To: design office. From: engineering manager. Kick-off: six-axis Stewart motion platform.

Marine and vehicle test laboratories need to keep instruments level on a moving deck, or to shake them in a known way. They want one electric machine that does both. We expect to build 100 a year, to order.

Targets
- Payload 200 kg, with its centre of mass 300 mm above the payload face. It must survive 0.5 g sideways for a moment.
- Travel from mid-position, one axis at a time: heave ±120 mm, sway and surge ±150 mm, roll and pitch ±15°, yaw ±20°. Heave speed 200 mm/s.
- In levelling mode, hold the payload within 0.5° of level.
- Payload face no higher than 1,050 mm at mid-position. At rest the machine stands within a 1,200 mm circle. Mass up to 250 kg.
- Runs eight hours a day indoors, 5 to 40 °C, some dust.
- Supply: single-phase 230 V, 25 A circuit, 3 kW at most.
- Emergency stop to ISO 13850, stop category 1. The payload must not sink when power fails.

Interfaces
- Payload: eight M10 threads on Ø900 and twelve M8 on Ø495, with a clear central opening of at least 320 mm for its cables.
- Below: six M12 anchors on Ø730, in three pairs 26° apart. These fit our customers' floors and decks, and the top of a larger platform.
- Host computer by Ethernet.

Cost: works cost under 14,000 dollars at this volume, electrics included.

We are a mid-sized maker of motion equipment. We have machining, sheet metal, welding and electrical assembly in house. Outside we have the usual foundries, forges, moulders, extruders, profile cutters, gear cutters, platers and catalogue suppliers.

# The design

**What one leg must bear**

The ring will weigh about 30 kg, so with its joints and the legs' rods some 255 kg moves. If the legs stand about 18° from upright, each carries 255 × 9.81 / (6 × 0.953) = 0.44 kN at mid-position. Tilted and shifted poses load the legs unevenly. I estimate 1.4 kN on the worst leg anywhere in the working space, and 3.2 kN for a moment at 0.5 g sideways. Both need a load test.

The feet stand in three pairs, 432 mm out and 200 apart. The heads stand 292 out and 158 apart, turned 60° so that neighbouring legs lean opposite ways. Setting each head straight above its foot would make the legs parallel, and then nothing would resist sway or yaw. From joint to joint a leg is 810 mm at mid-stroke.

A stroke of ±140 covers the travel. At 150 mm of sway a leg's horizontal offset grows from 245 to at most 395 mm and its length to 867, which is +57. At 15° of tilt a head rises by at most 302 × sin 15° = 78 mm.

**Screw, crank, and where the motor goes**

A crank on a gearbox could replace a leg that changes length. For ±120 mm of heave it needs an arm of about 150 mm, and 3.2 kN on that is 480 N m. Six low-backlash gearboxes of that size would eat the cost aim. A ball screw does the work with a small stock servo.

I take a 16 × 5 screw and a 400 W motor of 1.27 N m rated and 3.8 N m peak. Driven directly, the screw gives 1.4 kN rated, no margin over the worst steady load, and the 1.3 N m brake holds only 1.6 kN. A 20:40 toothed belt doubles both. One motor turn then moves 2.5 mm, and 1.27 × 2π / 0.0025 × 0.88 = 2.8 kN rated, 8.4 kN peak, with 250 mm/s at 6,000 rpm. The brake holds 1.3 × 2π / 0.0025 = 3.3 kN without help from friction.

The belt also lets the motor stand beside the barrel. In line, with a coupling in the belt's place, its 119 mm would raise the payload face by about 124 mm to 1,072, over the limit. The belt pull at peak is 3.8 / 0.0159 = 240 N. A 16 mm AT5 belt should carry about 310 N on its eight meshed teeth, to be confirmed with the supplier.

Thrust goes from the screw into a matched back-to-back pair of 7201 B bearings, clamped between a bearing block and the motor plate. A push goes straight into the plate. A pull goes into the block and back through four M6 screws, 2.1 kN each at peak, whose threads are in the barrel's foot; the rest of the barrel is spared it. In a pull the plate's six M5 screws also work, and they lie unevenly about the screw. The nearest pair takes most, 8.4 × 46 / 71 / 2 = 2.7 kN each.

The rod is a C45 tube, 24.94 outside and 17 inside, so the screw runs up into it. Taken as rod over the whole 950 mm of the longest leg, it buckles at π² × 210,000 × 14,900 / 950² = 34 kN, four times the peak. A bronze bush in the cap and a band on the nut carrier guide it. At full extension their middles are only 52 mm apart, which I accept because the joints put little side load on the rod.

**Joints that must also stop the rod spinning**

Ball joints at both ends would let the rod turn with the screw. Universal joints take the reaction, 2 × 3.8 = 7.6 N m at peak. They also force a slight twist in the leg as the ring moves, so the rod stays unkeyed. A 45° twist shifts the nut by 5 / 8 = 0.6 mm, which the controller corrects.

Each joint is a stock cross kit, 27 × 81.8, between two equal yokes. One yoke design serves all 24 places, 2,400 a year. That pays for a wax die, and investment casting in steel avoids milling a part of under 1 kg from a 5 kg block. The arms are 35 × 14. At 40° of lean and peak force, one arm sees 8,400 × sin 40° × 44.5 / 1,143 = 210 MPa, against a yield of 240. At rated force it is 70. With both axes at 40° the bending across the arms adds about 30, and the peak reaches the yield. In the working space I expect 3.2 kN at most, well below that. The peak still has no margin, so the arms must be made thicker than 14 before release.

**Plates, barrel and housing**

The three plates are 20 mm aluminium, about 102 kg together. In steel they would weigh about 300 kg and break the mass limit alone. They are laser cut with their openings, then milled and tapped. Each yoke centres by a 2 mm spigot and bolts down with four M8.

The barrel is an extrusion that brings its bore, screw ports and switch slots with it. Six hundred a year are enough to pay for a die. The belt housings, also 600 a year, are milled, since a casting tool and the same machining afterwards would gain little. Rods, rod ends and discs are turned.

**Electrics under a hood that lifts**

Six drives, switchgear and the control card sit on one plate in the middle of the base, under a welded hood of 1.5 mm sheet. Leads enter through split rubber-lined clamps on the base, so ready-made leads go in with their plugs on; the mains cord has a gland beside them. Only the fan's lead and the earth leads go to hood and lid. Once these are taken off through the hatch, six screws free the hood. A fan blows between the drives and out of slots at the rear. Sheet left square where it is cut can cut a hand, so the rims of lid and hatch are rounded to 0.5 mm, and the hood's other open edges are brushed as round before painting.

Motor leads hang in loops to the base. A tilt sensor under the ring closes the levelling loop, and its thin lead hangs in a bight that follows the ring. Two magnetic switches in each barrel trip at ±142, before the bumpers at about ±149.

On a stop, the safety relay makes the drives brake. After 0.2 s it drops the contactor, the drives' torque and the brake supply.

**Building it and getting back in**

The electrics go on the base first, then the hood. All yokes but the ring's are bolted down bare, so that a straight driver reaches their screws, and the crosses and cups follow. Each finished cylinder drops into its housing on six screws. The ring goes on after the legs, and its 24 bolts need an offset driver; the tilt sensor follows. A belt change means propping the ring and lifting the cylinder out. I accept that because the housing is then the belt's only cover.

**Check against the brief**

The screw brakes named below are not yet in the model that follows, and hold up its release. The belt watch and the power cap are software and must run before the first machine ships.

- Payload 200 kg: met on the steady estimate, 1.4 kN against 2.8 rated. At 250 mm/s the rated force halves to 1.4, so that corner has no margin, and the card must slow the legs there. Load test to come.
- 0.5 g sideways: 3.2 kN against 8.4 peak; to be tested.
- Heave: met, +145 and −148 mm. Sway and surge ±150, tilt ±15°, yaw ±20°: met, with under 80 of the legs' 140 mm stroke used and every joint under its 40° limit, at about 35° or less.
- Heave speed: met, about 259 mm/s at the top of travel with 250 in the leg.
- Level within 0.5°: to be tested.
- Payload face: 948 mm as drawn; to be checked with the screw brakes, which may raise it by 102 at most. Circle at rest: met, about 1,020 mm over the belt housings' corners. Mass: met, about 200 kg by estimate.
- Eight-hour duty, temperature and dust: to be tested. The rods have wipers and the barrels breathe through filters. The hood's fan has only a finger guard; it needs a dust filter, and the cooling at 40 °C worked out with that in place.
- Supply: not shown yet, even with the power cap. At the motors' rated power the drives draw 2.4 kW / 0.85 = 2.8 kW, which with the 24 V load is just under 3 kW, or about 21.5 A at a power factor of 0.6. Short peaks would draw more, so the control card caps the drives' total draw at the same 2.8 kW, at some cost in acceleration. The 0.85 and the 0.6 are assumed, so input power and current must be measured and the cap set by them. What the screw brakes draw must come off that cap.
- Stop category 1: provided for, to be tested. Holding without power: met for steady loads, 3.3 kN of brake against 1.4, but missed with a torn belt, which frees the leg. Against the 0.5 g case the brake has only 3.3 over 3.2 kN. Each screw needs its own power-off brake, of over 8,000 × 0.005 / 2π = 6.4 N m to hold even the 8 kN outside the envelope; it costs height, money and 24 V power. Its place on the screw, the leg's new length and the 24 V supply have to be worked out. A torn belt cuts no power, so the card watches for a tilt that the motors' encoders don't explain and that sets in faster than a deck rolls, and drops these brakes at once; how far the leg sinks first, and whether a moving deck can set the watch off, are to be tested.
- Payload threads, anchors and Ethernet: met, with eight M10 on Ø900, twelve M8 on Ø495, six 13.5 mm anchor holes on Ø730 in pairs 26° apart, and a host port on the card. Opening: met, 364 mm clear inside the sensor.
- Cost: not costed; it must be, screw brakes included, before release. The stock servos, single yoke casting and extruded barrel serve it.

Weak spots I am accepting, save where a change is named:
- The legs' own stops do not bound the working space; the controller does. Outside its envelope I estimate 6 to 8 kN on a leg, above the rating though under the peak. There the motor's brake alone would slip.
- The bearing block has 1.7 mm of metal outside its screw holes.
- The grip of the cord entries and the earth path of the anodised motor plate need trials. Anodising insulates, so a short copper strap joins each plate to its motor's case, with the metal bared under both its eyes.
- M8 × 20 and M8 × 25 screws are easily confused at assembly. A short one in the aluminium has 10.4 mm of thread instead of 15.4, so the two must get different finishes.

design.py (build123d, millimetres) builds the pieces and their assembly, and ends with product, the parts list, where each made piece names the folder of its shop programs. Its other words: bodies: what moves as one, the first standing still; joins: how the copies of a body hold; joints: a tree, each at 0 in the pose drawn; loops: pins that close a linkage; couples: gears, screws, belts and cables; cables: drawn only; order: each copy with the way it comes from, and how far; show: about six seconds of the product at work; stands: false if it is held, hung or bolted down; mounted: what a wall, door or bench holds; carries: the load of its use; yearly: how many are made in a year; spec: the ratings, loads, sizes and flows of such a product; drives: what moves each axis; tools: tool points with their payload. Part 1 of 3:

FILE: design.py
"""Six-axis electric Stewart platform: six belt-driven ball-screw cylinders between universal joints."""
import math

from build123d import *


UP = (Align.CENTER, Align.CENTER, Align.MIN)
DOWN = (Align.CENTER, Align.CENTER, Align.MAX)
FLIP = Rot(180, 0, 0)
LEAD_IN = 0.5
CLEAR = {3: 3.4, 4: 4.5, 5: 5.5, 6: 6.6, 8: 9, 10: 11, 12: 13.5}  # ISO 273, medium


def polar(radius, angle):
    return radius * math.cos(math.radians(angle)), radius * math.sin(math.radians(angle))


def circle_of(radius, count, start=0):
    return [polar(radius, start + k * 360 / count) for k in range(count)]


def corners(x, y):
    return [(x, y), (-x, y), (-x, -y), (x, -y)]


# Plates
PLATE_D, PLATE_T, OPENING_D, PLATE_EDGE = 1000, 20, 400, 1
DECK_OPENING = 480
BASE_TOP, RING_Z = 2 * PLATE_T, 928
PAIRS = (-90, 30, 150)  # the pairs of feet; the pairs of heads lie 60 degrees on
FOOT_OUT, FOOT_SIDE = 432, 100
HEAD_OUT, HEAD_SIDE = 292, 79
RIM_BOLTS = circle_of(955 / 2, 12)
ANCHORS = [polar(365, pair + 60 + turn) for pair in PAIRS for turn in (-13, 13)]  # for M12 anchor bolts, put in from above through the base plate's slots
SLOT_R = 8
BASE_SLOTS = [(335, 400, pair + 43, pair + 77) for pair in PAIRS]  # radii and angles
RING_SLOTS = [(355, 425, start, start + 60) for start in (0, 90, 180, 270)]
PAYLOAD_OUTER, PAYLOAD_INNER = circle_of(450, 8, 30), circle_of(495 / 2, 12)  # M10 and M8

# Universal joints, for the standard cross kit 27 x 81.8
YOKE_H, YOKE_L, YOKE_W, YOKE_T, YOKE_R = 58, 80, 88, 8.5, 12
ARM_W, EAR_D, EAR_IN, EAR_OUT, ROOT_R, BOSS_R, YOKE_EDGE_R = 35, 42, 26, 45, 5, 2, 2
EAR_FLARE = 27  # degrees; above its axis an ear's inside slopes away, so that the cross swings in
YOKE_BOLTS, SPOT_D, SEAT_Z = corners(28, 32), 18, 8
SPIGOT_D, SPIGOT_H, RECESS_D, RECESS_H = 39.95, 2, 40, 2.5
CUP_D, CUP_L, CUP_END, CUP_FLOOR, TRUNNION_D = 27, 21, 40.9, 4, 16
EAR_BORE = CUP_D - 0.03  # the cups are pressed in
CLIP_T, GROOVE_D, GROOVE_W = 1.2, 28.4, 1.3  # the kit's circlips are picked by thickness to take up the end play
GROOVE_AT = CUP_END + CLIP_T - GROOVE_W  # the groove's outer flank backs the cup
YOKE_ROOM_D, YOKE_ROOM_H = 26, 6  # for the boss of the rod disc
WASHER_D, WASHER_T, EAR_CHAMFER = 16, 1.6, 0.8
YOKE_BOLT_L, DISC_BOLT_L = 25, 20  # M8, each with a captive washer

# Cylinder; heights run along the leg from the centre of its foot joint
TRAVEL, LEAD = 140, 5  # each way, of a 300 stroke between the bumpers
TRIP = TRAVEL + 2  # here a limit switch stops the drive, which takes 2 more from full speed
SWITCH_WINDOW = 5  # a switch is open while the magnet is so near its middle: from the trip to 2 beyond the bumper
BOX_L, BOX_W, BOX_H, BOX_X, BOX_CORNER = 160, 96, 50, 25, 1
BOX_TAP_L, DECK_TAP_L, SINK_D = 19.5, 12, 11.2
SHAFTS = 63  # from screw to motor, for a belt of 280
POCKETS, POCKET_R = [(46.5, 103, 66, 22), (65.5, 65, 66, 17)], 8.5  # middle, length, width, floor
WELLS = [(70, 19), (24, 8)]  # diameter and floor, for the screw's pulley and its nut; neither pulley has room to leave its key
BREATHER_D = 3  # drains the belt's room, under the motor's pulley; the cylinder doesn't breathe through it
DECK_T = 8  # motor plate
DECK_SCREWS = [(x, y) for x in (-46, 25, 96) for y in (-40, 40)]
DOWELS, DOWEL_DEPTH, DOWEL_PRESS, DOWEL_SLIP = [(-10, 40), (60, -40)], 8, 3.98, 4.04
TENSION = 6  # the motor's travel in its slots
BLOCK_W, BLOCK_H, BLOCK_SPIGOT, BLOCK_CORNER = 48, 23, 3, 2
BARREL_W, BARREL_R, BARREL_L, BORE_D, PILOT_D = 52, 5, 404, 40, 39.8  # cylinder profile, its bore drawn to H11
TIE_SCREWS, BARREL_TAP_L = corners(19, 19), 18  # ISO 15552, 40 mm bore
FLUTE_AT, FLUTE_W, FLUTE_D, FLUTE_SINK = 9, 3, 4.2, 2.4  # C-slots for 4 mm round cylinder switches
LAND_AT, LAND_H = 15, 0.5  # where the corner lands begin: a step on the motor's face, a fine line on the others
SWITCH_D, SWITCH_L, SWITCH_LEAD_D = FLUTE_D - 0.05, 23, 2.6  # sunk in the slots that face the cabinet
SPLITTER, SPLITTER_AT, SPLITTER_HOLES = (56, 14, 14), (61, 40), [(-24, 0), (24, 0)]  # joins both switches to the leg's limit lead; behind the motor
SPLITTER_SOCKETS, LIMIT_PLUG = [(x, 0) for x in (-13, 0, 13)], (8, 6, 9.5, 24)  # M8 x 1 to IEC 61076-2-104: thread and its length, body and its length
SPLITTER_TAPS = [(SPLITTER_AT[0] + x, side * SPLITTER_AT[1]) for x, y in SPLITTER_HOLES for side in (-1, 1)]  # for a left or a right leg
AIR_Z, AIR_THREAD, AIR_FILTER = 25, (10, 1), (5, 13, 3.5)  # the barrel's vent, behind the motor; its filter's thread length, flats and head
CAP_H, CAP_BOSS_D, CAP_BOSS_H, CAP_SPIGOT, HEAD_D, HEAD_H = 17, 38, 3, 12, 11, 6.5
BUSH_D, BUSH_L, BUSH_TOP, LAND_D = 29, 24, 13, 25.6
WIPER_D, WIPER_H = 33, 5
ROD_D, ROD_FIT, ROD_BORE, ROD_L = 24.94, 25, 17, 388
ROD_THREAD, FINE, ROD_THREAD_L, RELIEF_L, RELIEF_D = 22, 1.5, 25, 3, 2.2
PLUG_D, PLUG_L, COLLAR_H, STUD_D, STUD_L = 17.5, 20, 3, 16, 25
PIN_D, PIN_AT = 5, 10
ROD_FLATS, ROD_FLATS_L = 22, 10  # for a spanner, on the rod and the collar of its end; they stay 5 clear of the wiper
DISC_D, DISC_T, JAM_NUT_H = 100, 12, 8
DISC_BOSS_D, DISC_BOSS_H = 24, 5  # lengthens the thread
BEARING_D, JOURNAL_D, BEARING_W, BEARING_SINK, RING_CLEAR, RING_RELIEF = 32, 12, 10, 2, 26, 1.5  # 7201 B, a sealed and matched pair
SHIM = (31.9, 22, 0.3)  # DIN 988, picked by thickness so that the outer rings are clamped
SCREW_D, SEAT_D, TIP_L, SCREW_L = 16, 10, 14, 366
STUB_D, STUB_L, SEAT_SHORT = 8, 13, 0.5  # the thread for the pulley's nut; the seat starts and ends this much higher than the pulley
LOCKNUT_H, SCREW_SOCKET = 8, (4, 6)  # a hexagon key in its lower end holds the screw against both nuts: flats and depth
NUT_D, NUT_L, NUT_THREAD, NUT_THREAD_L = 32.5, 30, 26, 12  # screw-in ball nut 16 x 5
CARRIER_D, CARRIER_H, SOCKET_Z, LOCK_Z = 39.4, 50, 40, (7.5, 43)
CARRIER_FLATS, CARRIER_FLATS_Z = 34, 18.5  # for a spanner; they run on under the guide band, and so let the barrel's air past it
GREASE_D, GREASE_Z, GREASE_W, GREASE_HOLE = 33.4, 11.5, 6, 3  # meets the barrel's port at mid-stroke, and vents the rod
GREASE_ANGLES = (45, 135, 225, 315)  # holes from the groove to the screw; one lies near the port however the carrier is turned
BAND_D, BAND_T, BAND_Z, BAND_W = 36.9, 1.5, 20, 12
MAGNET_D, MAGNET_H = 32, 4  # works the limit switches; at the carrier's lower end, where no bumper meets it
TIP_BUSH_D, TIP_BUSH_L = 16.7, 10
LOWER_BUMPER, UPPER_BUMPER = (32, 18, 8), (39, 26, 5)  # outside, bore, height
MOTOR_W, MOTOR_L, MOTOR_FLANGE, MOTOR_SEAM = 60, 119, 8, 76
MOTOR_PILOT, SHAFT_D, SHAFT_L = 50, 14, 30
MOTOR_HOLES = circle_of(35, 4, 45)  # 60 mm servo flange
STRAP_W, STRAP_T, STRAP_STEP = 10, 1, 7  # earths the motor plate: from a motor screw down to a splitter's thread that the leg leaves free
STRAP_FROM, STRAP_TO = (SHAFTS + MOTOR_HOLES[1][0], MOTOR_HOLES[1][1]), (SPLITTER_AT[0] + SPLITTER_HOLES[0][0], SPLITTER_AT[1])
STRAP_L = math.dist(STRAP_FROM, STRAP_TO)
STRAP_TURN = math.degrees(math.atan2(STRAP_TO[1] - STRAP_FROM[1], STRAP_TO[0] - STRAP_FROM[0]))
MOTOR_TIES, MOTOR_TIE = corners(16.5, 26.5), (5, 3)  # heads of the motor's own screws, at the seam
ENCODER_SCREWS, ENCODER_BOSS_D = corners(21, 10), 32  # on its rear cover
RATING_PLATE, RATING_PLATE_Z = (27, 50, 0.4), 48
MOTOR_RIB_AT, MOTOR_RIB_D = 16, 2  # a flute sets off a rib along each edge of the stator's flanks
POWER_PLUG_Z, ENCODER_PLUG_Z = 58, 110
PITCH, BELT_W, BELT_T, BELT_TOOTH = 5, 16, 1.5, (2.5, 1.2)  # AT5 belt: back, and a tooth's tip and height
MOTOR_WHEEL, SCREW_WHEEL = (20, 30.6), (40, 62.4)  # stock pulleys: teeth and diameter
BELT_GROOVE, TOOTH_ANGLE, TOOTH_TIP_R, TOOTH_ROOT_R = (2.7, 1.1), 25, 0.6, 0.3  # AT5 groove: floor and depth
PULLEY_W, HUB_D, HUB_L, SCREW_HUB_D = 17, 25, 12.5, 20
GUIDE_D, GUIDE_T, GUIDE_FLARE, GUIDE_COLLAR_H = 36, 1.5, 0.4, 1.5  # the flanges of the motor's pulley
MOTOR_KEY, SCREW_KEY = (5, 3, 9.3, 18), (3, 1.8, 6.4, 20)  # DIN 6885: width, depth in the shaft, radius in the hub, length
BAR_L, BAR_W, BAR_T = 60, 10, 8

# Fits and clearances of the cylinder
MOTOR_SLOT_W, SCREW_CLEAR, BUMPER_CUP = MOTOR_PILOT + 0.1, SCREW_D + 1, LOWER_BUMPER[0] + 0.4
BUSH_OD, PIN_PRESS = BUSH_D + 0.07, PIN_D - 0.02  # pressed
BUSH_BORE = ROD_FIT + 0.08  # closes by 0.04 when the bush is pressed in
TIP_BUSH_BORE, PLUG_FIT, COLLAR_D = SEAT_D + 0.1, PLUG_D - 0.04, ROD_D - 0.04  # running, bonded, flush
BLOCK_SEAT, PLUG_ROOM = 2 * BEARING_W - BEARING_SINK + SHIM[2], PLUG_L + 2
NUT_ROOM, NUT_RELIEF = NUT_THREAD_L + RELIEF_L, NUT_THREAD + 0.4

DECK_Z = YOKE_H + BOX_H
BLOCK_Z = DECK_Z + DECK_T
BARREL_Z = BLOCK_Z + BLOCK_H
CAP_Z = BARREL_Z + BARREL_L
BEARING_Z = BLOCK_Z - BEARING_SINK
THREAD_Z = BEARING_Z + 2 * BEARING_W  # where the ball track starts
TEETH_Z = 81  # underside of the pulleys' teeth
SCREW_PULLEY_L = BEARING_Z - LOCKNUT_H - TEETH_Z  # its hub is clamped against the locknut
KEY_AT = HUB_L + GUIDE_T  # on the motor's pulley, where its teeth start
PULLEY_L = KEY_AT + PULLEY_W + GUIDE_T + GUIDE_COLLAR_H
MOTOR_PULLEY_Z = TEETH_Z + PULLEY_W + KEY_AT

# Cabinet: a hood of six welded panels. No lead is fast to it: it stands over four split cable clamps and a gland, and lifts 400 by its handles to lay all the electrics bare
SHEET, BEND_R, SEAM = 1.5, 1.5, 0.05
SHEET_EDGE_R = 0.5  # on the rims of lid and hatch; the other open edges are brushed as round, and drawn square
CAB_OUT, WALL_H, BEVEL = 235, 225, 60
CAB_H = WALL_H + BEVEL
HATCH_R, LID_D, LID_SCREW_R = 135, 320, 149
CAB_SCREW_L, CAB_WASHER_D = 16, 18  # M6, with a captive washer
CAB_HOLE, LID_HOLE = 10, 5.2  # wide, for the scatter of a weldment: the hood's feet may stray 2 each way
HOOD_GAP = 3  # between its wall and the clamps, which it never touches
TABS, TAB_W, TAB_L, TAB_HOLE_AT, TAB_RELIEF = (-115, 115), 26, 25, 14, (2, 4.5)  # its feet, bent out at the six corners and screwed down to the base
LID_STUD = (-40, 30)
LID_NUT = (4, 5.4, 7.9, 2)  # clinch nut: thread, hole, body, height
HANDLE, HANDLE_CUT = (114, 50), (101, 39)
FAN_Z, FAN_W, FAN_T, FAN_CUT = 123, 92, 25, 88
FAN_HOLES = circle_of(82.5 / math.sqrt(2), 4)  # 92 mm fan, turned 45 degrees
FRONT, REAR = -90, 90
CLAMP_L, CLAMP_W, CLAMP_H, CLAMP_EDGE = 124, 20, 16, 1.5  # one of two equal halves
LINER_L, LINER_H, LINER_T, CLAMP_GRIP = 84, 8, 10, 0.75  # the rubber in each half; a lead presses it in by the grip, 11 to 14 per cent
LINER_POCKET, CLAMP_WINDOW = (LINER_L + 0.2, LINER_T + 0.2), (78, 5)  # the metal stays clear of the leads
LINER_CORNERS, LINER_CORNER_D = corners(LINER_POCKET[0] / 2, LINER_POCKET[1] / 2), 4.5  # drilled out, so that the pocket's ends hold the liner
CLAMP_SCREWS, REAR_CLAMP_X = [(-54, 0), (54, 0)], 67
# a lead's place in the clamp, and its diameter; the wall blanks the grooves that aren't used
POWER_WAY, ENCODER_WAY, LIMIT_WAY, MIDDLE_WAY = (33, 6.5), (22, 5.5), (11, 3.5), (0, 3.5)
STOP_WAY, HOST_WAY = (REAR_CLAMP_X + POWER_WAY[0], 6), (REAR_CLAMP_X + ENCODER_WAY[0], 5.5)
CLAMP_WAYS = [(side * x, d) for x, d in (POWER_WAY, ENCODER_WAY, LIMIT_WAY) for side in (-1, 1)] + [MIDDLE_WAY]
MAINS_WAY, SENSOR_LEAD_D = (-98, 11), 3  # the cord, 3 x 4 mm2, has a gland of its own
GLAND_THREAD, GLAND = 20, (10, 27, 5, 28)  # M20 x 1.5 to EN 62444: thread length, flats, height of the collar, overall
GLAND_BLOCK, GLAND_SCREWS = (60, CLAMP_W, 40), [(-22, 0), (22, 0)]
LEAD_NOTCHES, REAR_NOTCHES, NOTCH_R = [(0, 82, 25)], [(-(STOP_WAY[0] + HOST_WAY[0]) / 2, 28, 25), (-MAINS_WAY[0], 38, 38)], 6  # middle, width and height
EARTH_STUD = (50, 80)
VENTS, VENT = [(x, z) for x in (-60, 0, 60) for z in range(115, 200, 12)], (50, 5)
TRAY_OUT, TRAY_T, TRAY_R = 205, 8, 10  # mounting plate
TRAY_Z = BASE_TOP + TRAY_T
TRAY_SCREWS = [(-222, 0), (222, 0), (-60, -180), (60, -180)]
DRIVE_W, DRIVE_L, DRIVE_H, DRIVE_Y, FOOT_T = 40, 170, 150, 75, 3
DRIVE_X = (-24, 24, 120, 72, -72, -120)
DRIVE_HOLES = [(-12, 80), (12, -80)]
POWER_SOCKETS, SIGNAL_SOCKETS, NET_SOCKETS = [(-9, 48), (-9, -45)], [(10, -55), (10, -15)], [(10, 25), (10, 52)]
POWER_PLUG, SIGNAL_PLUG, NET_PLUG, SOCKET_H = (12, 36, 22), (10, 20, 28), (8, 12, 22), 8
LIMIT_SOCKETS = [(10, 7)]  # the drive's over-travel inputs
POLES = dict(earth=-15, live=-10, neutral=-5, plus=0, minus=5, resistor=12)  # along its supply plug
BATTERY_SOCKETS, BATTERY = [(-9, 2)], (17, 32, 22)  # keeps the encoder's count of turns
RAIL_X, RAIL_Y, RAIL_L, RAIL_W, RAIL_H, RAIL_HOLES = -59, -85, 238, 35, 7.5, (-100, 100)  # EN 60715
RAIL_CATCH = [(17.7, -4), (17, -1.5), (17, -1), (17.5, -1), (17.5, 0)]
# rail devices: middle along the rail, width, length, height, terminals in a row, tiers of them
TERMINALS, BREAKER, FILTER = (-155, 30, 60, 45, 3, 1), (-122, 36, 85, 70, 2, 1), (-81.5, 45, 100, 80, 3, 1)
CONTACTOR, RELAY, SUPPLY = (-36.5, 45, 77, 86, 4, 1), (-2.5, 23, 100, 114, 4, 2), (29, 40, 125, 117, 3, 1)
END_STOPS = [(x, 6, 46, 35, 0, 0) for x in (-173, 52)]
# two short rails along y, beside the drives: the mains' branches on the left, the fuses of the DC link's two poles on the right
SIDE_RAIL_AT, SIDE_RAIL_L, SIDE_RAIL_HOLES = (184, 3), 100, (-35, 35)
BRANCH_FUSES, NEUTRALS, LINK_FUSES = (13, 56, 58, 60, 7, 1), (-28, 26, 58, 45, 4, 1), [(x, 38, 58, 60, 6, 1) for x in (-19, 19)]
SIDE_STOPS = [(side, (end * x, *END_STOPS[0][1:])) for side, x in ((-1, 44), (1, 41)) for end in (-1, 1)]
RESISTOR_Y, RESISTOR, RESISTOR_HOLES = 184, (165, 30, 24), (-76, 76)
THERMOSTAT_X, THERMOSTAT = 20, (16, 6)  # on the resistor's back
EARTH_BAR_AT, EARTH_BAR = Pos(-70, -22, TRAY_Z), (118, 12, 10)
EARTH_WAYS, EARTH_BAR_HOLES = [(8 * k - 44, 0) for k in range(12)], [(-53, 0), (53, 0)]
CARD_AT, CARD_W, CARD_L, CARD_T, SPACER_H = (108, -80), 90, 120, 1.6, 10
CARD_HOLES, CARD_HOLE_D = corners(40, 55), 3.2
CARD_PORTS = dict(supply=(-38, -43), stop=(-38, -29), fan=(-38, -15), sensor=(-38, 1), drives=(-17, 49), host=(13, 49))
JACK_PEGS = [(CARD_PORTS[jack][0] + x, CARD_PORTS[jack][1] - 0.25) for jack in ("drives", "host") for x in (-5.7, 5.7)]
SENSOR_ANGLE, SENSOR_OUT, SENSOR, SENSOR_HOLES, SENSOR_TAP_L = 210, 212, (60, 50, 25), [(14, -17), (14, 17)], 12
SENSOR_OUTLET = (22, 0, SENSOR[2])
ADAPTER, ADAPTER_AT = (44, 26, 24), (*polar(SENSOR_OUT, SENSOR_ANGLE), 824)
ADAPTER_ENTRIES, ADAPTER_GRIP = [(-17, 18), (-17, 6)], 5  # at its back
SERVICE_PLUG, SERVICE_AT = (28, 14, 30), (18, -426, 82)
STOP_BOX, STOP_Y, RESET_Y, RESET_D = (68, 106, 55), -20, 28, 22
SWITCH_BOX, SWITCH_ENTRY_Z, SWITCH_GLAND = (80, 100, 62), 30, (22, 18)
PARKED_OUT, STOP_ANGLE, SWITCH_ANGLE, STOP_COIL = 456, 79, 101, (0, 304, 55)  # both boxes are parked behind the cabinet


# Where the joints lie
def turned(angle, x, y, z=0):
    return Vector(x, y, z).rotate(Axis.Z, angle)


def frame(origin, x, z):
    return Plane(origin, x_dir=x, z_dir=z).location


Z = Vector(0, 0, 1)
SIDES = [(pair, side) for pair in PAIRS for side in (-1, 1)]
FEET = [turned(pair, FOOT_OUT, side * FOOT_SIDE, BASE_TOP + YOKE_H) for pair, side in SIDES]
HEADS = [turned(pair + 60 * side, HEAD_OUT, -side * HEAD_SIDE, RING_Z - YOKE_H) for pair, side in SIDES]
ALONG = [(head - foot).normalized() for foot, head in zip(FEET, HEADS)]
FOOT_SWING = [turned(pair, 1, 0) for pair, side in SIDES]
HEAD_SWING = [turned(pair + 60 * side, 1, 0) for pair, side in SIDES]
FOOT_LEAN = [ALONG[i].cross(FOOT_SWING[i]).normalized() * SIDES[i][1] for i in range(6)]  # points to the motor
HEAD_LEAN = [ALONG[i].cross(HEAD_SWING[i]).normalized() for i in range(6)]
LEG_L = (HEADS[0] - FEET[0]).length
DISC_Z = LEG_L - YOKE_H - DISC_T
ROD_TOP = DISC_Z - JAM_NUT_H - COLLAR_H
CARRIER_Z = ROD_TOP - ROD_L + ROD_THREAD_L - SOCKET_Z
LEGS = [frame(FEET[i], FOOT_LEAN[i], ALONG[i]) for i in range(6)]
RODS = [frame(FEET[i], HEAD_LEAN[i], ALONG[i]) for i in range(6)]
# four yokes a leg: on the base, under the housing, on the disc, under the ring
YOKES = [frame(centre - way * YOKE_H, ears, way) for i in range(6) for centre, ears, way in (
    (FEET[i], FOOT_SWING[i], Z), (FEET[i], FOOT_LEAN[i], -ALONG[i]), (HEADS[i], HEAD_LEAN[i], ALONG[i]), (HEADS[i], HEAD_SWING[i], -Z))]
CROSSES = [frame(centre, a, a.cross(b)) for i in range(6) for centre, a, b in (
    (FEET[i], FOOT_SWING[i], FOOT_LEAN[i]), (HEADS[i], HEAD_LEAN[i], HEAD_SWING[i]))]
EARS = [yoke * Pos(0, 0, YOKE_H) * Rot(0, turn, 0) for yoke in YOKES for turn in (90, -90)]
SENSOR_AT = Rot(0, 0, SENSOR_ANGLE) * Pos(SENSOR_OUT, 0, RING_Z) * FLIP


def point(place, x=0, y=0, z=0):
    return (place * Pos(x, y, z)).position


def way(place, x=0, y=0, z=1):
    return point(place, x, y, z) - place.position


def in_plan(places, spots=((0, 0),)):
    return [tuple(point(place, *spot))[:2] for place in places for spot in spots]


BASE_SEATS, BASE_TAPS = in_plan(YOKES[0::4]), in_plan(YOKES[0::4], YOKE_BOLTS)
RING_SEATS, RING_TAPS = in_plan(YOKES[3::4]), in_plan(YOKES[3::4], YOKE_BOLTS)
SENSOR_TAPS = in_plan([SENSOR_AT], SENSOR_HOLES)
LID_SCREWS = circle_of(LID_SCREW_R, 6, 30)
CLAMP_OUT = CAB_OUT - SHEET - HOOD_GAP - CLAMP_W / 2
CLAMPS = [Rot(0, 0, angle - REAR) * Pos(REAR_CLAMP_X * (angle == REAR), CLAMP_OUT, BASE_TOP + CLAMP_H) for angle in (*PAIRS, REAR)]
GLAND_AT = Pos(MAINS_WAY[0], CLAMP_OUT, BASE_TOP + GLAND_BLOCK[2] / 2)
CLAMP_TAPS = in_plan(CLAMPS, CLAMP_SCREWS) + in_plan([GLAND_AT], GLAND_SCREWS)
CAB_SCREWS = in_plan([Rot(0, 0, pair) for pair in PAIRS], [(CAB_OUT + TAB_HOLE_AT, x) for x in TABS])
SIDE_RAILS = {side: Pos(side * SIDE_RAIL_AT[0], SIDE_RAIL_AT[1], TRAY_Z) * Rot(0, 0, 90) for side in (-1, 1)}
DRIVE_SCREWS = [(x + u, DRIVE_Y + v) for x in DRIVE_X for u, v in DRIVE_HOLES] + [(u, RESISTOR_Y) for u in RESISTOR_HOLES]
RAIL_SCREWS = [(RAIL_X + u, RAIL_Y) for u in RAIL_HOLES] + in_plan(SIDE_RAILS.values(), [(u, 0) for u in SIDE_RAIL_HOLES])
EARTH_BAR_SCREWS = in_plan([EARTH_BAR_AT], EARTH_BAR_HOLES)
TRAY_M4 = DRIVE_SCREWS + RAIL_SCREWS + EARTH_BAR_SCREWS
TRAY_M3 = [(CARD_AT[0] + u, CARD_AT[1] + v) for u, v in CARD_HOLES]


# Sketches and features that several pieces share
def half_section(points):
    """A half section, (diameter, height) points, to revolve about Z."""
    with BuildSketch(Plane.XZ) as sketch:
        Polygon(*[(d / 2, z) for d, z in points], align=None)
    return sketch.sketch


def discs(spots, diameter, plane=Plane.XY):
    with BuildSketch(plane) as sketch:
        with Locations(*spots):
            Circle(diameter / 2)
    return sketch.sketch


def seat(diameter, depth, lead_in=LEAD_IN):
    """A flat-bottomed bore with its lead-in, sunk from z = 0, to subtract."""
    with BuildPart(mode=Mode.PRIVATE) as bore:
        revolve(half_section([(0, 0), (0, -depth), (diameter, -depth), (diameter, -lead_in), (diameter + 2 * lead_in, 0)]), Axis.Z)
    return bore.part


def arc_slots(slots):
    with BuildSketch() as sketch:
        for inner, outer, start, end in slots:
            with BuildLine():
                CenterArc((0, 0), inner, start, end - start)
                CenterArc((0, 0), outer, start, end - start)
                for angle in (start, end):
                    Line(polar(inner, angle), polar(outer, angle))
            make_face()
        fillet(sketch.vertices(), SLOT_R)
    return sketch.sketch


def rounded_box(x, length, width, z, radius=POCKET_R):
    with BuildSketch(Plane.XY.offset(z)) as sketch:
        with Locations((x, 0)):
            RectangleRounded(length, width, radius)
    return sketch.sketch


def trapezium(halves, y0, y1):
    return (-halves[0], y0), (halves[0], y0), (halves[1], y1), (-halves[1], y1)


def hexagon(flats, plane=Plane.XY):
    with BuildSketch(plane) as sketch:
        RegularPolygon(flats / 2, 6, major_radius=False)
    return sketch.sketch


def spanner_flats(flats, z):
    """What is cut from a round part along Z to leave two flats that face +y and -y."""
    with BuildSketch(Plane.XY.offset(z)) as sketch:
        with Locations((0, flats), (0, -flats)):
            Rectangle(flats, flats)
    return sketch.sketch


# Plates
def plate_blank(opening=0, slots=()):
    with BuildPart(mode=Mode.PRIVATE) as blank:
        Cylinder(PLATE_D / 2, PLATE_T, align=UP)
        if opening:
            Hole(opening / 2)
        if slots:
            extrude(arc_slots(slots), PLATE_T, dir=Z, mode=Mode.SUBTRACT)
        chamfer(blank.faces().filter_by(Plane.XY).edges(), PLATE_EDGE)
    return blank.part


def make_deck_plate():
    with BuildPart() as plate:
        add(plate_blank(DECK_OPENING))
        extrude(discs(RIM_BOLTS, 10), PLATE_T, mode=Mode.SUBTRACT)
        extrude(discs(ANCHORS, CLEAR[12]), PLATE_T, mode=Mode.SUBTRACT)
    return plate.part


def make_base_plate():
    recess = seat(RECESS_D, RECESS_H)
    with BuildPart() as plate:
        add(plate_blank(slots=BASE_SLOTS))
        for spots, diameter in ((RIM_BOLTS, CLEAR[10]), (BASE_TAPS, 8), (TRAY_SCREWS + CLAMP_TAPS + CAB_SCREWS, 6)):
            extrude(discs(spots, diameter), PLATE_T, mode=Mode.SUBTRACT)
        with Locations(*[(x, y, PLATE_T) for x, y in BASE_SEATS]):
            add(recess, mode=Mode.SUBTRACT)
    return plate.part


def make_top_ring():
    recess = seat(RECESS_D, RECESS_H)
    with BuildPart() as ring:
        add(plate_blank(OPENING_D, RING_SLOTS))
        for spots, diameter in ((PAYLOAD_OUTER, 10), (PAYLOAD_INNER + RING_TAPS, 8)):
            extrude(discs(spots, diameter), PLATE_T, mode=Mode.SUBTRACT)
        extrude(discs(SENSOR_TAPS, 4), SENSOR_TAP_L, mode=Mode.SUBTRACT)
        with Locations(*[Pos(x, y) * FLIP for x, y in RING_SEATS]):
            add(recess, mode=Mode.SUBTRACT)
    return ring.part


# Universal joint
def yoke_casting():
    """The yoke's faces that stay as cast."""
    with BuildPart() as boss:
        Cylinder(EAR_D / 2 + BOSS_R + 1, 1, align=UP)
        Cylinder(EAR_D / 2, EAR_OUT - YOKE_L / 2 + 1, align=UP)
        fillet(boss.edges().filter_by(GeomType.CIRCLE).filter_by(lambda e: abs(e.radius - EAR_D / 2) < 0.01), BOSS_R)
    with BuildPart() as yoke:
        with BuildSketch(Plane.YZ) as side:
            Rectangle(YOKE_W, YOKE_T, align=(Align.CENTER, Align.MIN))
            Rectangle(ARM_W, YOKE_H, align=(Align.CENTER, Align.MIN))
            with Locations((0, YOKE_H)):
                Circle(EAR_D / 2)
            fillet(side.vertices().filter_by(lambda v: abs(abs(v.X) - ARM_W / 2) < 0.01), ROOT_R)
        extrude(amount=YOKE_L / 2, both=True)
        with BuildSketch(Plane.XZ):
            with Locations((0, YOKE_T)):
                RectangleRounded(2 * EAR_IN, 2 * YOKE_H, ROOT_R, align=(Align.CENTER, Align.MIN))
        extrude(amount=YOKE_W, both=True, mode=Mode.SUBTRACT)
        fillet(yoke.edges().filter_by(Axis.Z).filter_by(lambda e: abs(e.center().Y) > YOKE_W / 2 - 0.01), YOKE_R)
        with Locations(*[Pos(0, 0, YOKE_H) * Rot(0, turn, 0) * Pos(0, 0, YOKE_L / 2 - 1) for turn in (90, -90)]):
            add(boss.part)
        extrude(side.sketch, EAR_OUT + 1, both=True, mode=Mode.INTERSECT)
        with BuildSketch(Plane.XZ):
            Polygon(*trapezium((EAR_IN, EAR_IN + EAR_D * math.tan(math.radians(EAR_FLARE))), YOKE_H, YOKE_H + EAR_D), align=None)
        extrude(amount=YOKE_W, both=True, mode=Mode.SUBTRACT)
        fillet(yoke.edges().filter_by(lambda e: abs(e.center().Z - YOKE_T) < 0.01 and abs(e.center().Y) > YOKE_W / 2 - 0.01), YOKE_EDGE_R)  # runs round the flange and up both arms
    return yoke.part


def make_yoke():
    casting = yoke_casting()
    with BuildPart() as ear:
        revolve(half_section([(0, 0), (EAR_BORE, 0), (EAR_BORE, GROOVE_AT), (GROOVE_D, GROOVE_AT), (GROOVE_D, GROOVE_AT + GROOVE_W), (EAR_BORE, GROOVE_AT + GROOVE_W),
                              (EAR_BORE, EAR_OUT - EAR_CHAMFER), (EAR_BORE + 2 * EAR_CHAMFER, EAR_OUT), (0, EAR_OUT)]), Axis.Z)
    with BuildPart() as yoke:
        add(casting)
        Cylinder(SPIGOT_D / 2, SPIGOT_H, align=DOWN)
        chamfer(yoke.edges().sort_by(Axis.Z)[0], LEAD_IN)
        with Locations(*[Pos(0, 0, YOKE_H) * Rot(0, turn, 0) for turn in (90, -90)]):
            add(ear.part, mode=Mode.SUBTRACT)
        extrude(discs([(0, 0)], YOKE_ROOM_D, Plane.XY.offset(YOKE_ROOM_H)), -YOKE_H, mode=Mode.SUBTRACT)
        extrude(discs(YOKE_BOLTS, CLEAR[8]), YOKE_T, mode=Mode.SUBTRACT)
        extrude(discs(YOKE_BOLTS, SPOT_D, Plane.XY.offset(SEAT_Z)), ROOT_R, mode=Mode.SUBTRACT)
    return yoke.part


def make_joint_cross():
    tip, neck = CUP_END - CUP_FLOOR - 0.03, CUP_END - CUP_L - 0.3
    with BuildPart() as trunnion:
        revolve(half_section([(0, 0), (18, 0), (18, neck), (TRUNNION_D - 0.04, neck), (TRUNNION_D - 0.04, tip - 1.5), (TRUNNION_D - 3, tip), (0, tip)]), Axis.Z)
    with BuildPart() as cross:
        Cylinder(15, 20)
        fillet(cross.edges().filter_by(GeomType.CIRCLE), 3)
        with Locations(*[Rot(0, 0, turn) * Rot(0, 90, 0) for turn in (0, 90, 180, 270)]):
            add(trunnion.part)
        with Locations((0, 0, 10), (0, 0, -10)):
            Cylinder(9, 1.6, mode=Mode.SUBTRACT)
    return cross.part


def make_needle_cup():
    """A cup with its seal; z = 0 is its back."""
    with BuildPart() as cup:
        revolve(half_section([(0, 0), (CUP_D - 2, 0), (CUP_D, -1), (CUP_D, 4 - CUP_L), (CUP_D - 3, 3 - CUP_L), (CUP_D - 1, 2.5 - CUP_L), (CUP_D - 1, 1 - CUP_L),
                              (CUP_D - 3, -CUP_L), (TRUNNION_D, -CUP_L), (TRUNNION_D, -CUP_FLOOR), (0, -CUP_FLOOR)]), Axis.Z)
    return cup.part


def make_circlip():
    with BuildPart() as clip:
        with BuildSketch():
            Circle(GROOVE_D / 2 - 0.02)
            with Locations((0.5, 0)):
                Circle(11.8, mode=Mode.SUBTRACT)
            with Locations(*[polar(11.3, angle) for angle in (-24, 24)]):
                Circle(2.2)
                Circle(1, mode=Mode.SUBTRACT)
            with Locations((13, 0)):
                Rectangle(8, 6, mode=Mode.SUBTRACT)
        extrude(amount=CLIP_T)
    return clip.part


# Cylinder: the parts that stand
def make_belt_housing():
    """It is the belt's cover too. To change the belt, the ring is propped and the cylinder is lifted out of it, on six screws."""
    recess = seat(RECESS_D, RECESS_H)
    with BuildPart() as housing:
        with Locations((BOX_X, 0)):
            Box(BOX_L, BOX_W, BOX_H, align=UP)
        chamfer(housing.edges().filter_by(Axis.Z), BOX_CORNER)
        for pocket in POCKETS:
            extrude(rounded_box(*pocket), BOX_H, mode=Mode.SUBTRACT)
        for diameter, floor in WELLS:
            extrude(discs([(0, 0)], diameter, Plane.XY.offset(floor)), BOX_H, mode=Mode.SUBTRACT)
        extrude(discs([(SHAFTS, 0)], BREATHER_D), BOX_H, mode=Mode.SUBTRACT)
        extrude(discs(DECK_SCREWS, 5, Plane.XY.offset(BOX_H)), -DECK_TAP_L, mode=Mode.SUBTRACT)
        extrude(discs(DOWELS, DOWEL_PRESS, Plane.XY.offset(BOX_H)), -DOWEL_DEPTH, mode=Mode.SUBTRACT)
        extrude(discs(YOKE_BOLTS, 8), BOX_TAP_L, mode=Mode.SUBTRACT)
        with Locations(FLIP):
            add(recess, mode=Mode.SUBTRACT)
    return housing.part


def make_motor_plate():
    recess = seat(BEARING_D, BEARING_SINK)
    with BuildPart() as plate:
        with BuildSketch() as outline:
            with Locations((BOX_X, 0)):
                Rectangle(BOX_L, BOX_W)
            chamfer(outline.vertices(), BOX_CORNER)
            Circle(RING_CLEAR / 2, mode=Mode.SUBTRACT)
            with Locations((SHAFTS, 0)):
                SlotCenterToCenter(TENSION, MOTOR_SLOT_W, mode=Mode.SUBTRACT)
                with Locations(*MOTOR_HOLES):
                    SlotCenterToCenter(TENSION, CLEAR[5], mode=Mode.SUBTRACT)
        extrude(amount=DECK_T)
        extrude(discs(TIE_SCREWS, CLEAR[6]), DECK_T, mode=Mode.SUBTRACT)
        extrude(discs(DOWELS, DOWEL_SLIP), DECK_T, mode=Mode.SUBTRACT)
        extrude(discs(SPLITTER_TAPS, 3), DECK_T, mode=Mode.SUBTRACT)
        with Locations((0, 0, DECK_T)):
            add(recess, mode=Mode.SUBTRACT)
            with Locations(*DECK_SCREWS):
                CounterSinkHole(CLEAR[5] / 2, SINK_D / 2, counter_sink_angle=90)
    return plate.part


def make_nut_bar():
    with BuildPart() as bar:
        with BuildSketch():
            SlotOverall(BAR_L, BAR_W)
        extrude(amount=BAR_T)
        extrude(discs([(x, 0) for x, y in MOTOR_HOLES[:2]], 5), BAR_T, mode=Mode.SUBTRACT)
    return bar.part


def make_bearing_block():
    relief, top = BLOCK_SEAT + RING_RELIEF, BLOCK_H + BLOCK_SPIGOT
    with BuildPart() as block:
        Box(BLOCK_W, BLOCK_W, BLOCK_H, align=UP)
        chamfer(block.edges().filter_by(Axis.Z), BLOCK_CORNER)
        Cylinder(PILOT_D / 2, top, align=UP)
        chamfer(block.edges().sort_by(Axis.Z)[-1], LEAD_IN)
        revolve(half_section([(0, 0), (BEARING_D + 2 * LEAD_IN, 0), (BEARING_D, LEAD_IN), (BEARING_D, BLOCK_SEAT), (RING_CLEAR, BLOCK_SEAT), (RING_CLEAR, relief),
                              (SCREW_CLEAR, relief), (SCREW_CLEAR, BLOCK_H), (BUMPER_CUP, BLOCK_H), (BUMPER_CUP, top), (0, top)]), Axis.Z, mode=Mode.SUBTRACT)
        extrude(discs(TIE_SCREWS, CLEAR[6]), BLOCK_H, mode=Mode.SUBTRACT)
    return block.part


def barrel_section():
    """The extrusion: two sensor grooves in each face but the motor's, and a screw port in each corner."""
    with BuildSketch() as section:
        RectangleRounded(BARREL_W, BARREL_W, BARREL_R)
        for face in (90, 180, 270):
            with Locations(*[Rot(0, 0, face) * Pos(BARREL_W / 2 - FLUTE_SINK, y) for y in (-FLUTE_AT, FLUTE_AT)]):
                Circle(FLUTE_D / 2, mode=Mode.SUBTRACT)
                Rectangle(FLUTE_D, FLUTE_W, align=(Align.MIN, Align.CENTER), mode=Mode.SUBTRACT)
            with Locations(*[Rot(0, 0, face) * Pos(BARREL_W / 2, y) for y in (-LAND_AT, LAND_AT)]):
                RegularPolygon(LAND_H, 4, mode=Mode.SUBTRACT)
        with Locations((BARREL_W / 2, 0)):
            Rectangle(2 * LAND_H, 2 * LAND_AT, mode=Mode.SUBTRACT)
        Circle(BORE_D / 2, mode=Mode.SUBTRACT)
        with Locations(*TIE_SCREWS):
            Circle(2.5, mode=Mode.SUBTRACT)
    return section.sketch


def make_barrel():
    with BuildPart() as barrel:
        extrude(barrel_section(), BARREL_L)
        extrude(discs(TIE_SCREWS, 6), BARREL_TAP_L, mode=Mode.SUBTRACT)
        extrude(discs(TIE_SCREWS, 6, Plane.XY.offset(BARREL_L)), -BARREL_TAP_L, mode=Mode.SUBTRACT)
        extrude(discs([(0, BARREL_L / 2)], 5, Plane.XZ), -BARREL_W, mode=Mode.SUBTRACT)
        extrude(discs([(0, AIR_Z)], AIR_THREAD[0], Plane.YZ), BARREL_W, mode=Mode.SUBTRACT)
    return barrel.part


def make_mirrored_barrel():
    """For the right leg of a pair: its grease port faces outward too."""
    return mirror(make_barrel(), Plane.XZ)


def make_vent_filter():
    """A flat breather with a sintered disc in its head; z = 0 is its seat."""
    length, flats, head = AIR_FILTER
    with BuildPart() as vent:
        extrude(hexagon(flats), head)
        Cylinder(AIR_THREAD[0] / 2, length, align=DOWN)
        chamfer(vent.edges().sort_by(Axis.Z)[0], LEAD_IN)
        extrude(discs([(0, 0)], 6.5, Plane.XY.offset(1)), -length - 1, mode=Mode.SUBTRACT)
        extrude(discs([(0, 0)], 11, Plane.XY.offset(head)), -0.5, mode=Mode.SUBTRACT)
    return vent.part


def make_limit_switch():
    """It lies along Z in a C-slot whose mouth is at +x; its screw jacks it against the slot's lips."""
    with BuildPart() as switch:
        Cylinder(SWITCH_D / 2, SWITCH_L)
        Box(FLUTE_SINK, FLUTE_W - 0.4, SWITCH_L, align=(Align.MIN, Align.CENTER, Align.CENTER))
        extrude(discs([(0, 0)], 2, Plane.YZ.offset(FLUTE_SINK)), -0.6, mode=Mode.SUBTRACT)
    return switch.part


def make_limit_splitter():
    """Two sockets for the switches, and a third for the lead to the drive."""
    socket = seat(*LIMIT_PLUG[:2])
    with BuildPart() as splitter:
        Box(*SPLITTER, align=UP)
        fillet(splitter.edges().filter_by(Axis.Z), 3)
        extrude(discs(SPLITTER_HOLES, CLEAR[3]), SPLITTER[2], mode=Mode.SUBTRACT)
        with Locations(*[(x, y, SPLITTER[2]) for x, y in SPLITTER_SOCKETS]):
            add(socket, mode=Mode.SUBTRACT)
    return splitter.part


def make_limit_plug():
    """z = 0 is the shoulder of its coupling screw. Its keyed insert and pins are left out."""
    d, nose, body, length = LIMIT_PLUG
    with BuildPart() as plug:
        revolve(half_section([(0, 1 - nose), (d - 1, 1 - nose), (d, 1.5 - nose), (d, 0), (body, 0), (body, 7), (d, 7), (d, 8), (body, 8), (body, 16), (6, length), (0, length)]), Axis.Z)
    return plug.part


def make_front_cap():
    top = CAP_H + CAP_BOSS_H
    with BuildPart() as cap:
        with BuildSketch():
            RectangleRounded(BARREL_W, BARREL_W, BARREL_R)
        extrude(amount=CAP_H)
        Cylinder(CAP_BOSS_D / 2, top, align=UP)
        Cylinder(PILOT_D / 2, CAP_SPIGOT, align=DOWN)
        chamfer(cap.edges().sort_by(Axis.Z)[0], LEAD_IN)
        revolve(half_section([(0, -CAP_SPIGOT), (BUSH_D + 2 * LEAD_IN, -CAP_SPIGOT), (BUSH_D, LEAD_IN - CAP_SPIGOT), (BUSH_D, BUSH_TOP), (LAND_D, BUSH_TOP), (LAND_D, top - WIPER_H),
                              (WIPER_D, top - WIPER_H), (WIPER_D, top - LEAD_IN), (WIPER_D + 2 * LEAD_IN, top), (0, top)]), Axis.Z, mode=Mode.SUBTRACT)
        with Locations(*[(x, y, CAP_H) for x, y in TIE_SCREWS]):
            CounterBoreHole(CLEAR[6] / 2, HEAD_D / 2, HEAD_H, CAP_H)
    return cap.part


def sleeve(outside, bore, length, edge=0.0):
    with BuildPart() as part:
        Cylinder(outside / 2, length, align=UP)
        Hole(bore / 2)
        if edge:
            chamfer(part.edges().filter_by(GeomType.CIRCLE), edge)
    return part.part


def make_rod_bush():
    return sleeve(BUSH_OD, BUSH_BORE, BUSH_L, LEAD_IN)


def make_tip_bush():
    return sleeve(TIP_BUSH_D, TIP_BUSH_BORE, TIP_BUSH_L, LEAD_IN)


def make_lower_bumper():
    return sleeve(*LOWER_BUMPER)


def make_upper_bumper():
    return sleeve(*UPPER_BUMPER)


def make_wiper():
    with BuildPart() as wiper:
        revolve(half_section([(ROD_FIT + 1.5, 0), (WIPER_D - 1, 0), (WIPER_D + 0.08, 0.5), (WIPER_D + 0.08, WIPER_H), (ROD_FIT + 4, WIPER_H), (ROD_FIT + 1, WIPER_H + 2),
                              (ROD_D, WIPER_H + 2), (ROD_D, WIPER_H + 1)]), Axis.Z)
    return wiper.part


# Cylinder: the parts that slide
def make_nut_carrier():
    grooves = [spot for d, z, width in ((GREASE_D, GREASE_Z, GREASE_W), (BAND_D, BAND_Z, BAND_W)) for spot in ((CARRIER_D, z), (d, z), (d, z + width), (CARRIER_D, z + width))]
    with BuildPart() as carrier:
        revolve(half_section([(NUT_THREAD, 0), (MAGNET_D - 2 * LEAD_IN, 0), (MAGNET_D, LEAD_IN), (MAGNET_D, MAGNET_H), (CARRIER_D, MAGNET_H), *grooves,
                              (CARRIER_D, CARRIER_H - LEAD_IN), (CARRIER_D - 2 * LEAD_IN, CARRIER_H),
                              (ROD_FIT + 2 * LEAD_IN, CARRIER_H), (ROD_FIT, CARRIER_H - LEAD_IN), (ROD_FIT, SOCKET_Z), (ROD_THREAD, SOCKET_Z), (ROD_THREAD, NUT_ROOM),
                              (NUT_RELIEF, NUT_ROOM), (NUT_RELIEF, NUT_THREAD_L), (NUT_THREAD, NUT_THREAD_L)]), Axis.Z)
        extrude(discs([(0, z) for z in LOCK_Z], 4, Plane.YZ), CARRIER_D, mode=Mode.SUBTRACT)
        for angle in GREASE_ANGLES:
            extrude(discs([(0, NUT_ROOM - RELIEF_L / 2)], GREASE_HOLE, Plane.YZ.rotated((0, 0, angle)).offset(NUT_RELIEF / 2 - 0.5)), CARRIER_D, mode=Mode.SUBTRACT)
        extrude(spanner_flats(CARRIER_FLATS, CARRIER_FLATS_Z), CARRIER_H, mode=Mode.SUBTRACT)
    return carrier.part


def make_guide_band():
    with BuildPart() as band:
        add(sleeve(BAND_D + 2 * BAND_T, BAND_D, BAND_W - 0.2))
        with Locations((BAND_D / 2, 0)):
            Box(6, 2, BAND_W, align=UP, mode=Mode.SUBTRACT)
    return band.part

def make_rod():
    relief, root = ROD_THREAD_L - RELIEF_L, ROD_THREAD - RELIEF_D
    with BuildPart() as rod:
        revolve(half_section([(ROD_BORE, 0), (ROD_THREAD - 2, 0), (ROD_THREAD, 1), (ROD_THREAD, relief), (root, relief), (root, ROD_THREAD_L), (ROD_D, ROD_THREAD_L), (ROD_D, ROD_L),
                              (PLUG_D + 2 * LEAD_IN, ROD_L), (PLUG_D, ROD_L - LEAD_IN), (PLUG_D, ROD_L - PLUG_ROOM), (ROD_BORE, ROD_L - PLUG_ROOM)]), Axis.Z)
        extrude(discs([(0, ROD_L - PIN_AT)], PIN_D, Plane.YZ), ROD_D, both=True, mode=Mode.SUBTRACT)
        extrude(spanner_flats(ROD_FLATS, ROD_L), -ROD_FLATS_L, mode=Mode.SUBTRACT)
    return rod.part


def make_rod_end():
    root, top = STUD_D - RELIEF_D, COLLAR_H + STUD_L
    with BuildPart() as end:
        revolve(half_section([(0, -PLUG_L), (PLUG_FIT - 2, -PLUG_L), (PLUG_FIT, 1 - PLUG_L), (PLUG_FIT, 0), (COLLAR_D, 0), (COLLAR_D, COLLAR_H - 1), (COLLAR_D - 2, COLLAR_H), (root, COLLAR_H),
                              (root, COLLAR_H + RELIEF_L), (STUD_D, COLLAR_H + RELIEF_L), (STUD_D, top - 1), (STUD_D - 2, top), (0, top)]), Axis.Z)
        extrude(discs([(0, -PIN_AT)], PIN_PRESS, Plane.YZ), ROD_D, both=True, mode=Mode.SUBTRACT)
        extrude(spanner_flats(ROD_FLATS, 0), COLLAR_H, mode=Mode.SUBTRACT)
    return end.part


def make_rod_disc():
    recess = seat(RECESS_D, RECESS_H)
    with BuildPart() as disc:
        Cylinder(DISC_D / 2, DISC_T, align=UP)
        chamfer(disc.edges().filter_by(GeomType.CIRCLE), LEAD_IN)
        extrude(discs(YOKE_BOLTS, 8), DISC_T, mode=Mode.SUBTRACT)
        with Locations((0, 0, DISC_T)):
            add(recess, mode=Mode.SUBTRACT)
        Cylinder(DISC_BOSS_D / 2, DISC_T + DISC_BOSS_H, align=UP)
        chamfer(disc.edges().sort_by(Axis.Z)[-1], LEAD_IN)
        Hole(STUD_D / 2)
    return disc.part


# Cylinder: the drive
def keyway(shaft_d, key, z):
    """The pocket for a parallel key in a shaft along Z, open to +x."""
    with BuildSketch(Plane.YZ.offset(shaft_d / 2 - key[1])) as sketch:
        with Locations((0, z)):
            SlotOverall(key[3], key[0], rotation=90)
    return sketch.sketch


def make_key(key):
    with BuildPart() as part:
        extrude(keyway(2 * key[1], key, 0), key[0])
    return part.part


def make_ball_screw():
    """Rolled screw with its ends machined; z = 0 is the pulley's underside. The ball track is left plain."""
    start, shoulder = THREAD_Z - TEETH_Z, SCREW_PULLEY_L + SEAT_SHORT
    end = start + SCREW_L
    groove = end + TIP_BUSH_L + 0.1
    with BuildPart() as screw:
        revolve(half_section([(0, -STUB_L), (STUB_D - 2, -STUB_L), (STUB_D, 1 - STUB_L), (STUB_D, SEAT_SHORT), (SEAT_D - 1, SEAT_SHORT), (SEAT_D - 0.01, SEAT_SHORT + LEAD_IN),
                              (SEAT_D - 0.01, shoulder), (JOURNAL_D, shoulder), (JOURNAL_D, start), (SCREW_D, start), (SCREW_D, end),
                              (SEAT_D, end), (SEAT_D, groove), (7, groove), (7, groove + 0.95), (SEAT_D, groove + 0.95), (SEAT_D, end + TIP_L - LEAD_IN), (SEAT_D - 1, end + TIP_L), (0, end + TIP_L)]), Axis.Z)
        extrude(keyway(SEAT_D, SCREW_KEY, SCREW_PULLEY_L / 2), SEAT_D, mode=Mode.SUBTRACT)
        extrude(hexagon(SCREW_SOCKET[0], Plane.XY.offset(-STUB_L)), SCREW_SOCKET[1], mode=Mode.SUBTRACT)
    return screw.part


def make_ball_nut():
    """z = 0 is the shoulder under its threaded nose."""
    with BuildPart() as nut:
        Cylinder(NUT_D / 2, NUT_L, align=DOWN)
        Cylinder(NUT_THREAD / 2, NUT_THREAD_L, align=UP)
        chamfer([nut.edges().sort_by(Axis.Z)[k] for k in (0, -1)], 1)
        Hole(SCREW_D / 2 + 0.03)
        extrude(discs([(0, -3.5)], 3.2, Plane.XZ.offset(NUT_D / 2 - 3)), 4, mode=Mode.SUBTRACT)  # for a hook spanner
        for k in range(3):  # ball returns
            with BuildSketch(Plane.YZ.rotated((0, 0, 120 * k)).offset(NUT_D / 2 - 1.5)):
                with Locations((0, -9 - 6 * k)):
                    SlotOverall(12, 6, rotation=40)
            extrude(amount=2, mode=Mode.SUBTRACT)
    return nut.part


def make_inner_ring():
    return sleeve(18.4, JOURNAL_D, BEARING_W, 0.3)


def make_outer_ring():
    """The outer ring, with the balls, their cage and a lip seal on each side, which shut the screw's room off from the belt's.
    The pair stands back to back; its faces are ground so that it has its preload when the locknut closes the inner rings."""
    with BuildPart() as ring:
        add(sleeve(BEARING_D, RING_CLEAR, BEARING_W, 0.3))
        with Locations((0, 0, 1)):
            add(sleeve(RING_CLEAR + 1, 18.46, BEARING_W - 2))
    return ring.part


def make_locknut():
    with BuildPart() as nut:
        Cylinder(9, 1, align=DOWN)
        with Locations((0, 0, -1)):
            Cylinder(11, LOCKNUT_H - 1, align=DOWN)
        Hole(JOURNAL_D / 2)
        with PolarLocations(11, 4):
            Box(4, 3, 20, mode=Mode.SUBTRACT)
    return nut.part


def pulley_teeth(count, outside):
    """The standard grooves for an AT5 belt, rounded at tip and root."""
    (floor, depth), flare = BELT_GROOVE, math.tan(math.radians(TOOTH_ANGLE))
    root = outside / 2 - depth
    with BuildSketch() as teeth:
        Circle(outside / 2)
        with PolarLocations(0, count):
            Polygon(*trapezium((floor / 2, floor / 2 + 2 * depth * flare), root, root + 2 * depth), align=None, rotation=-90, mode=Mode.SUBTRACT)
        fillet(teeth.vertices().filter_by(lambda v: math.hypot(v.X, v.Y) < root + depth / 2), TOOTH_ROOT_R)
        fillet(teeth.vertices().filter_by(lambda v: math.hypot(v.X, v.Y) > root + depth / 2), TOOTH_TIP_R)
    return teeth.sketch


def keyed_bore(bore, key, length):
    with BuildPart(mode=Mode.PRIVATE) as room:
        revolve(half_section([(0, 0), (bore + 2 * LEAD_IN, 0), (bore, LEAD_IN), (bore, length - LEAD_IN), (bore + 2 * LEAD_IN, length), (0, length)]), Axis.Z)
        Box(key[2], key[0], length, align=(Align.MIN, Align.CENTER, Align.MIN))
    return room.part


def make_motor_pulley():
    """Hub at z = 0, then the teeth between two flanges."""
    teeth, rim, far = pulley_teeth(*MOTOR_WHEEL), MOTOR_WHEEL[1] + 1, KEY_AT + PULLEY_W
    with BuildPart() as pulley:
        Cylinder(HUB_D / 2, PULLEY_L, align=UP)
        chamfer(pulley.edges().filter_by(GeomType.CIRCLE), LEAD_IN)
        for z, out in ((KEY_AT, -1), (far, 1)):
            revolve(half_section([(0, z), (rim, z), (GUIDE_D, z + out * GUIDE_FLARE), (GUIDE_D, z + out * GUIDE_T), (0, z + out * GUIDE_T)]), Axis.Z)
        extrude(Pos(0, 0, KEY_AT) * teeth, PULLEY_W, dir=Z)
        add(keyed_bore(SHAFT_D, MOTOR_KEY, PULLEY_L), mode=Mode.SUBTRACT)
        extrude(discs([(0, HUB_L / 2)], 4, Plane.XZ), HUB_D, mode=Mode.SUBTRACT)
    return pulley.part


def make_screw_pulley():
    """Keyed, and clamped by a nut, whose friction alone carries the peak torque. It has no flange, so that the belt slides on."""
    teeth = pulley_teeth(*SCREW_WHEEL)
    with BuildPart() as pulley:
        extrude(teeth, PULLEY_W, dir=Z)
        Cylinder(SCREW_HUB_D / 2, SCREW_PULLEY_L, align=UP)
        chamfer(pulley.edges().sort_by(Axis.Z)[-1], LEAD_IN)
        add(keyed_bore(SEAT_D, SCREW_KEY, SCREW_PULLEY_L), mode=Mode.SUBTRACT)
    return pulley.part


def make_belt():
    """The teeth are drawn on the two free runs only."""
    large, small = SCREW_WHEEL[1] / 2, MOTOR_WHEEL[1] / 2
    slant = math.degrees(math.asin((large - small) / SHAFTS))
    tip, high = BELT_TOOTH[0], BELT_TOOTH[1] + BELT_T / 2
    with BuildPart() as belt:
        with BuildSketch():
            for back, mode in ((BELT_T, Mode.ADD), (0, Mode.SUBTRACT)):
                with BuildLine():
                    round_screw, round_motor = CenterArc((0, 0), large + back, 90 - slant, 180 + 2 * slant), CenterArc((SHAFTS, 0), small + back, slant - 90, 180 - 2 * slant)
                    Line(round_screw @ 1, round_motor @ 0)
                    Line(round_motor @ 1, round_screw @ 0)
                make_face(mode=mode)
            for turn in (slant, 180 - slant):
                with Locations(*[Pos(SHAFTS / 2, 0) * Rot(0, 0, turn) * Pos(k * PITCH, -(large + small) / 2 - BELT_T / 2) for k in range(-3, 4)]):
                    Trapezoid(tip + 2 * high * math.tan(math.radians(TOOTH_ANGLE)), high, 90 - TOOTH_ANGLE, align=(Align.CENTER, Align.MIN))
        extrude(amount=BELT_W)
    return belt.part


def make_motor_case():
    """Stator, brake and encoder in their case; z = 0 is the flange."""
    with BuildPart() as case:
        with BuildSketch():
            RectangleRounded(MOTOR_W, MOTOR_W, 4)
        extrude(amount=MOTOR_L)
        chamfer(case.edges().group_by(Axis.Z)[-1], 1.5)
        with BuildSketch(Plane.XY.offset(MOTOR_FLANGE)):
            with Locations(*corners(28, 28)):
                RectangleRounded(18, 18, 5)
        extrude(amount=MOTOR_L, mode=Mode.SUBTRACT)
        with BuildSketch(Plane.XY.offset(MOTOR_SEAM)):
            with Locations(*corners(27, 27)):
                RectangleRounded(22, 22, 4)
        extrude(amount=MOTOR_L, mode=Mode.SUBTRACT)
        for z in (MOTOR_FLANGE + 4, MOTOR_SEAM):  # seams of the end shield and the encoder cover
            with BuildSketch(Plane.XY.offset(z)):
                Rectangle(MOTOR_W + 2, MOTOR_W + 2)
                Rectangle(MOTOR_W - 1, MOTOR_W - 1, mode=Mode.SUBTRACT)
            extrude(amount=0.6, mode=Mode.SUBTRACT)
        flutes = corners(MOTOR_RIB_AT, MOTOR_W / 2) + corners(MOTOR_W / 2, MOTOR_RIB_AT)
        extrude(discs(flutes, MOTOR_RIB_D, Plane.XY.offset(MOTOR_FLANGE)), MOTOR_SEAM - MOTOR_FLANGE, mode=Mode.SUBTRACT)
        with BuildSketch(Plane.XZ.offset(-MOTOR_W / 2)):
            with Locations((0, RATING_PLATE_Z)):
                RectangleRounded(*RATING_PLATE[:2], 2)
        extrude(amount=-RATING_PLATE[2])
        seam, back = Plane.XY.offset(MOTOR_SEAM), Plane.XY.offset(MOTOR_L)
        extrude(discs(MOTOR_TIES, MOTOR_TIE[0] + 1, seam), MOTOR_L, mode=Mode.SUBTRACT)
        extrude(discs(MOTOR_TIES, MOTOR_TIE[0], seam), MOTOR_TIE[1])
        extrude(discs([(0, 0)], ENCODER_BOSS_D, back), 0.8)
        extrude(discs(ENCODER_SCREWS, MOTOR_TIE[0] + 1, back), -MOTOR_TIE[1], mode=Mode.SUBTRACT)
        extrude(discs(ENCODER_SCREWS, MOTOR_TIE[0], back.offset(-1)), -MOTOR_TIE[1])
        Cylinder(MOTOR_PILOT / 2, 3, align=DOWN)
        extrude(discs(MOTOR_HOLES, CLEAR[5]), MOTOR_FLANGE, mode=Mode.SUBTRACT)
        revolve(half_section([(0, -3), (15.04, -3), (15.04, 14), (30, 14), (30, 62), (12.04, 62), (12.04, 100), (0, 100)]), Axis.Z, mode=Mode.SUBTRACT)
        with Locations((MOTOR_W / 2, 0, POWER_PLUG_Z), (MOTOR_W / 2, 0, ENCODER_PLUG_Z)):  # sockets
            Box(8, 14, 10, mode=Mode.SUBTRACT)
    return case.part


def make_motor_rotor():
    with BuildPart() as rotor:
        revolve(half_section([(0, -SHAFT_L), (SHAFT_D - 1, -SHAFT_L), (SHAFT_D - 0.01, LEAD_IN - SHAFT_L), (SHAFT_D - 0.01, -3), (15, -3),
                              (15, 14.1), (29, 14.1), (29, 61.9), (12, 61.9), (12, 99), (0, 99)]), Axis.Z)
        extrude(keyway(SHAFT_D, MOTOR_KEY, MOTOR_PULLEY_Z - BLOCK_Z - KEY_AT), SHAFT_D, mode=Mode.SUBTRACT)
    return rotor.part


def make_motor_plug(width, length, lead_d):
    """An angled plug on the motor's +x face; its lead leaves toward -z."""
    with BuildPart() as plug:
        with Locations((0, 0, 8)):
            Box(15, width, length, align=(Align.MIN, Align.CENTER, Align.MAX))
        chamfer(plug.edges().group_by(Axis.X)[-1], 2)
        Box(8, 14, 10)
        with Locations((0, 0, 8)):  # its foot on the motor
            Box(2, width + 3, length, align=(Align.MIN, Align.CENTER, Align.MAX))
        screws, back = [(side * (width / 2 - 5), 0) for side in (-1, 1)], Plane.YZ.offset(15)
        extrude(discs(screws, 4.6, back), -2, mode=Mode.SUBTRACT)
        extrude(discs(screws, 3.8, back.offset(-2)), 1.5)
        extrude(hexagon(lead_d + 4, Plane((8, 0, 8 - length))), -4)  # gland nut
    return plug.part
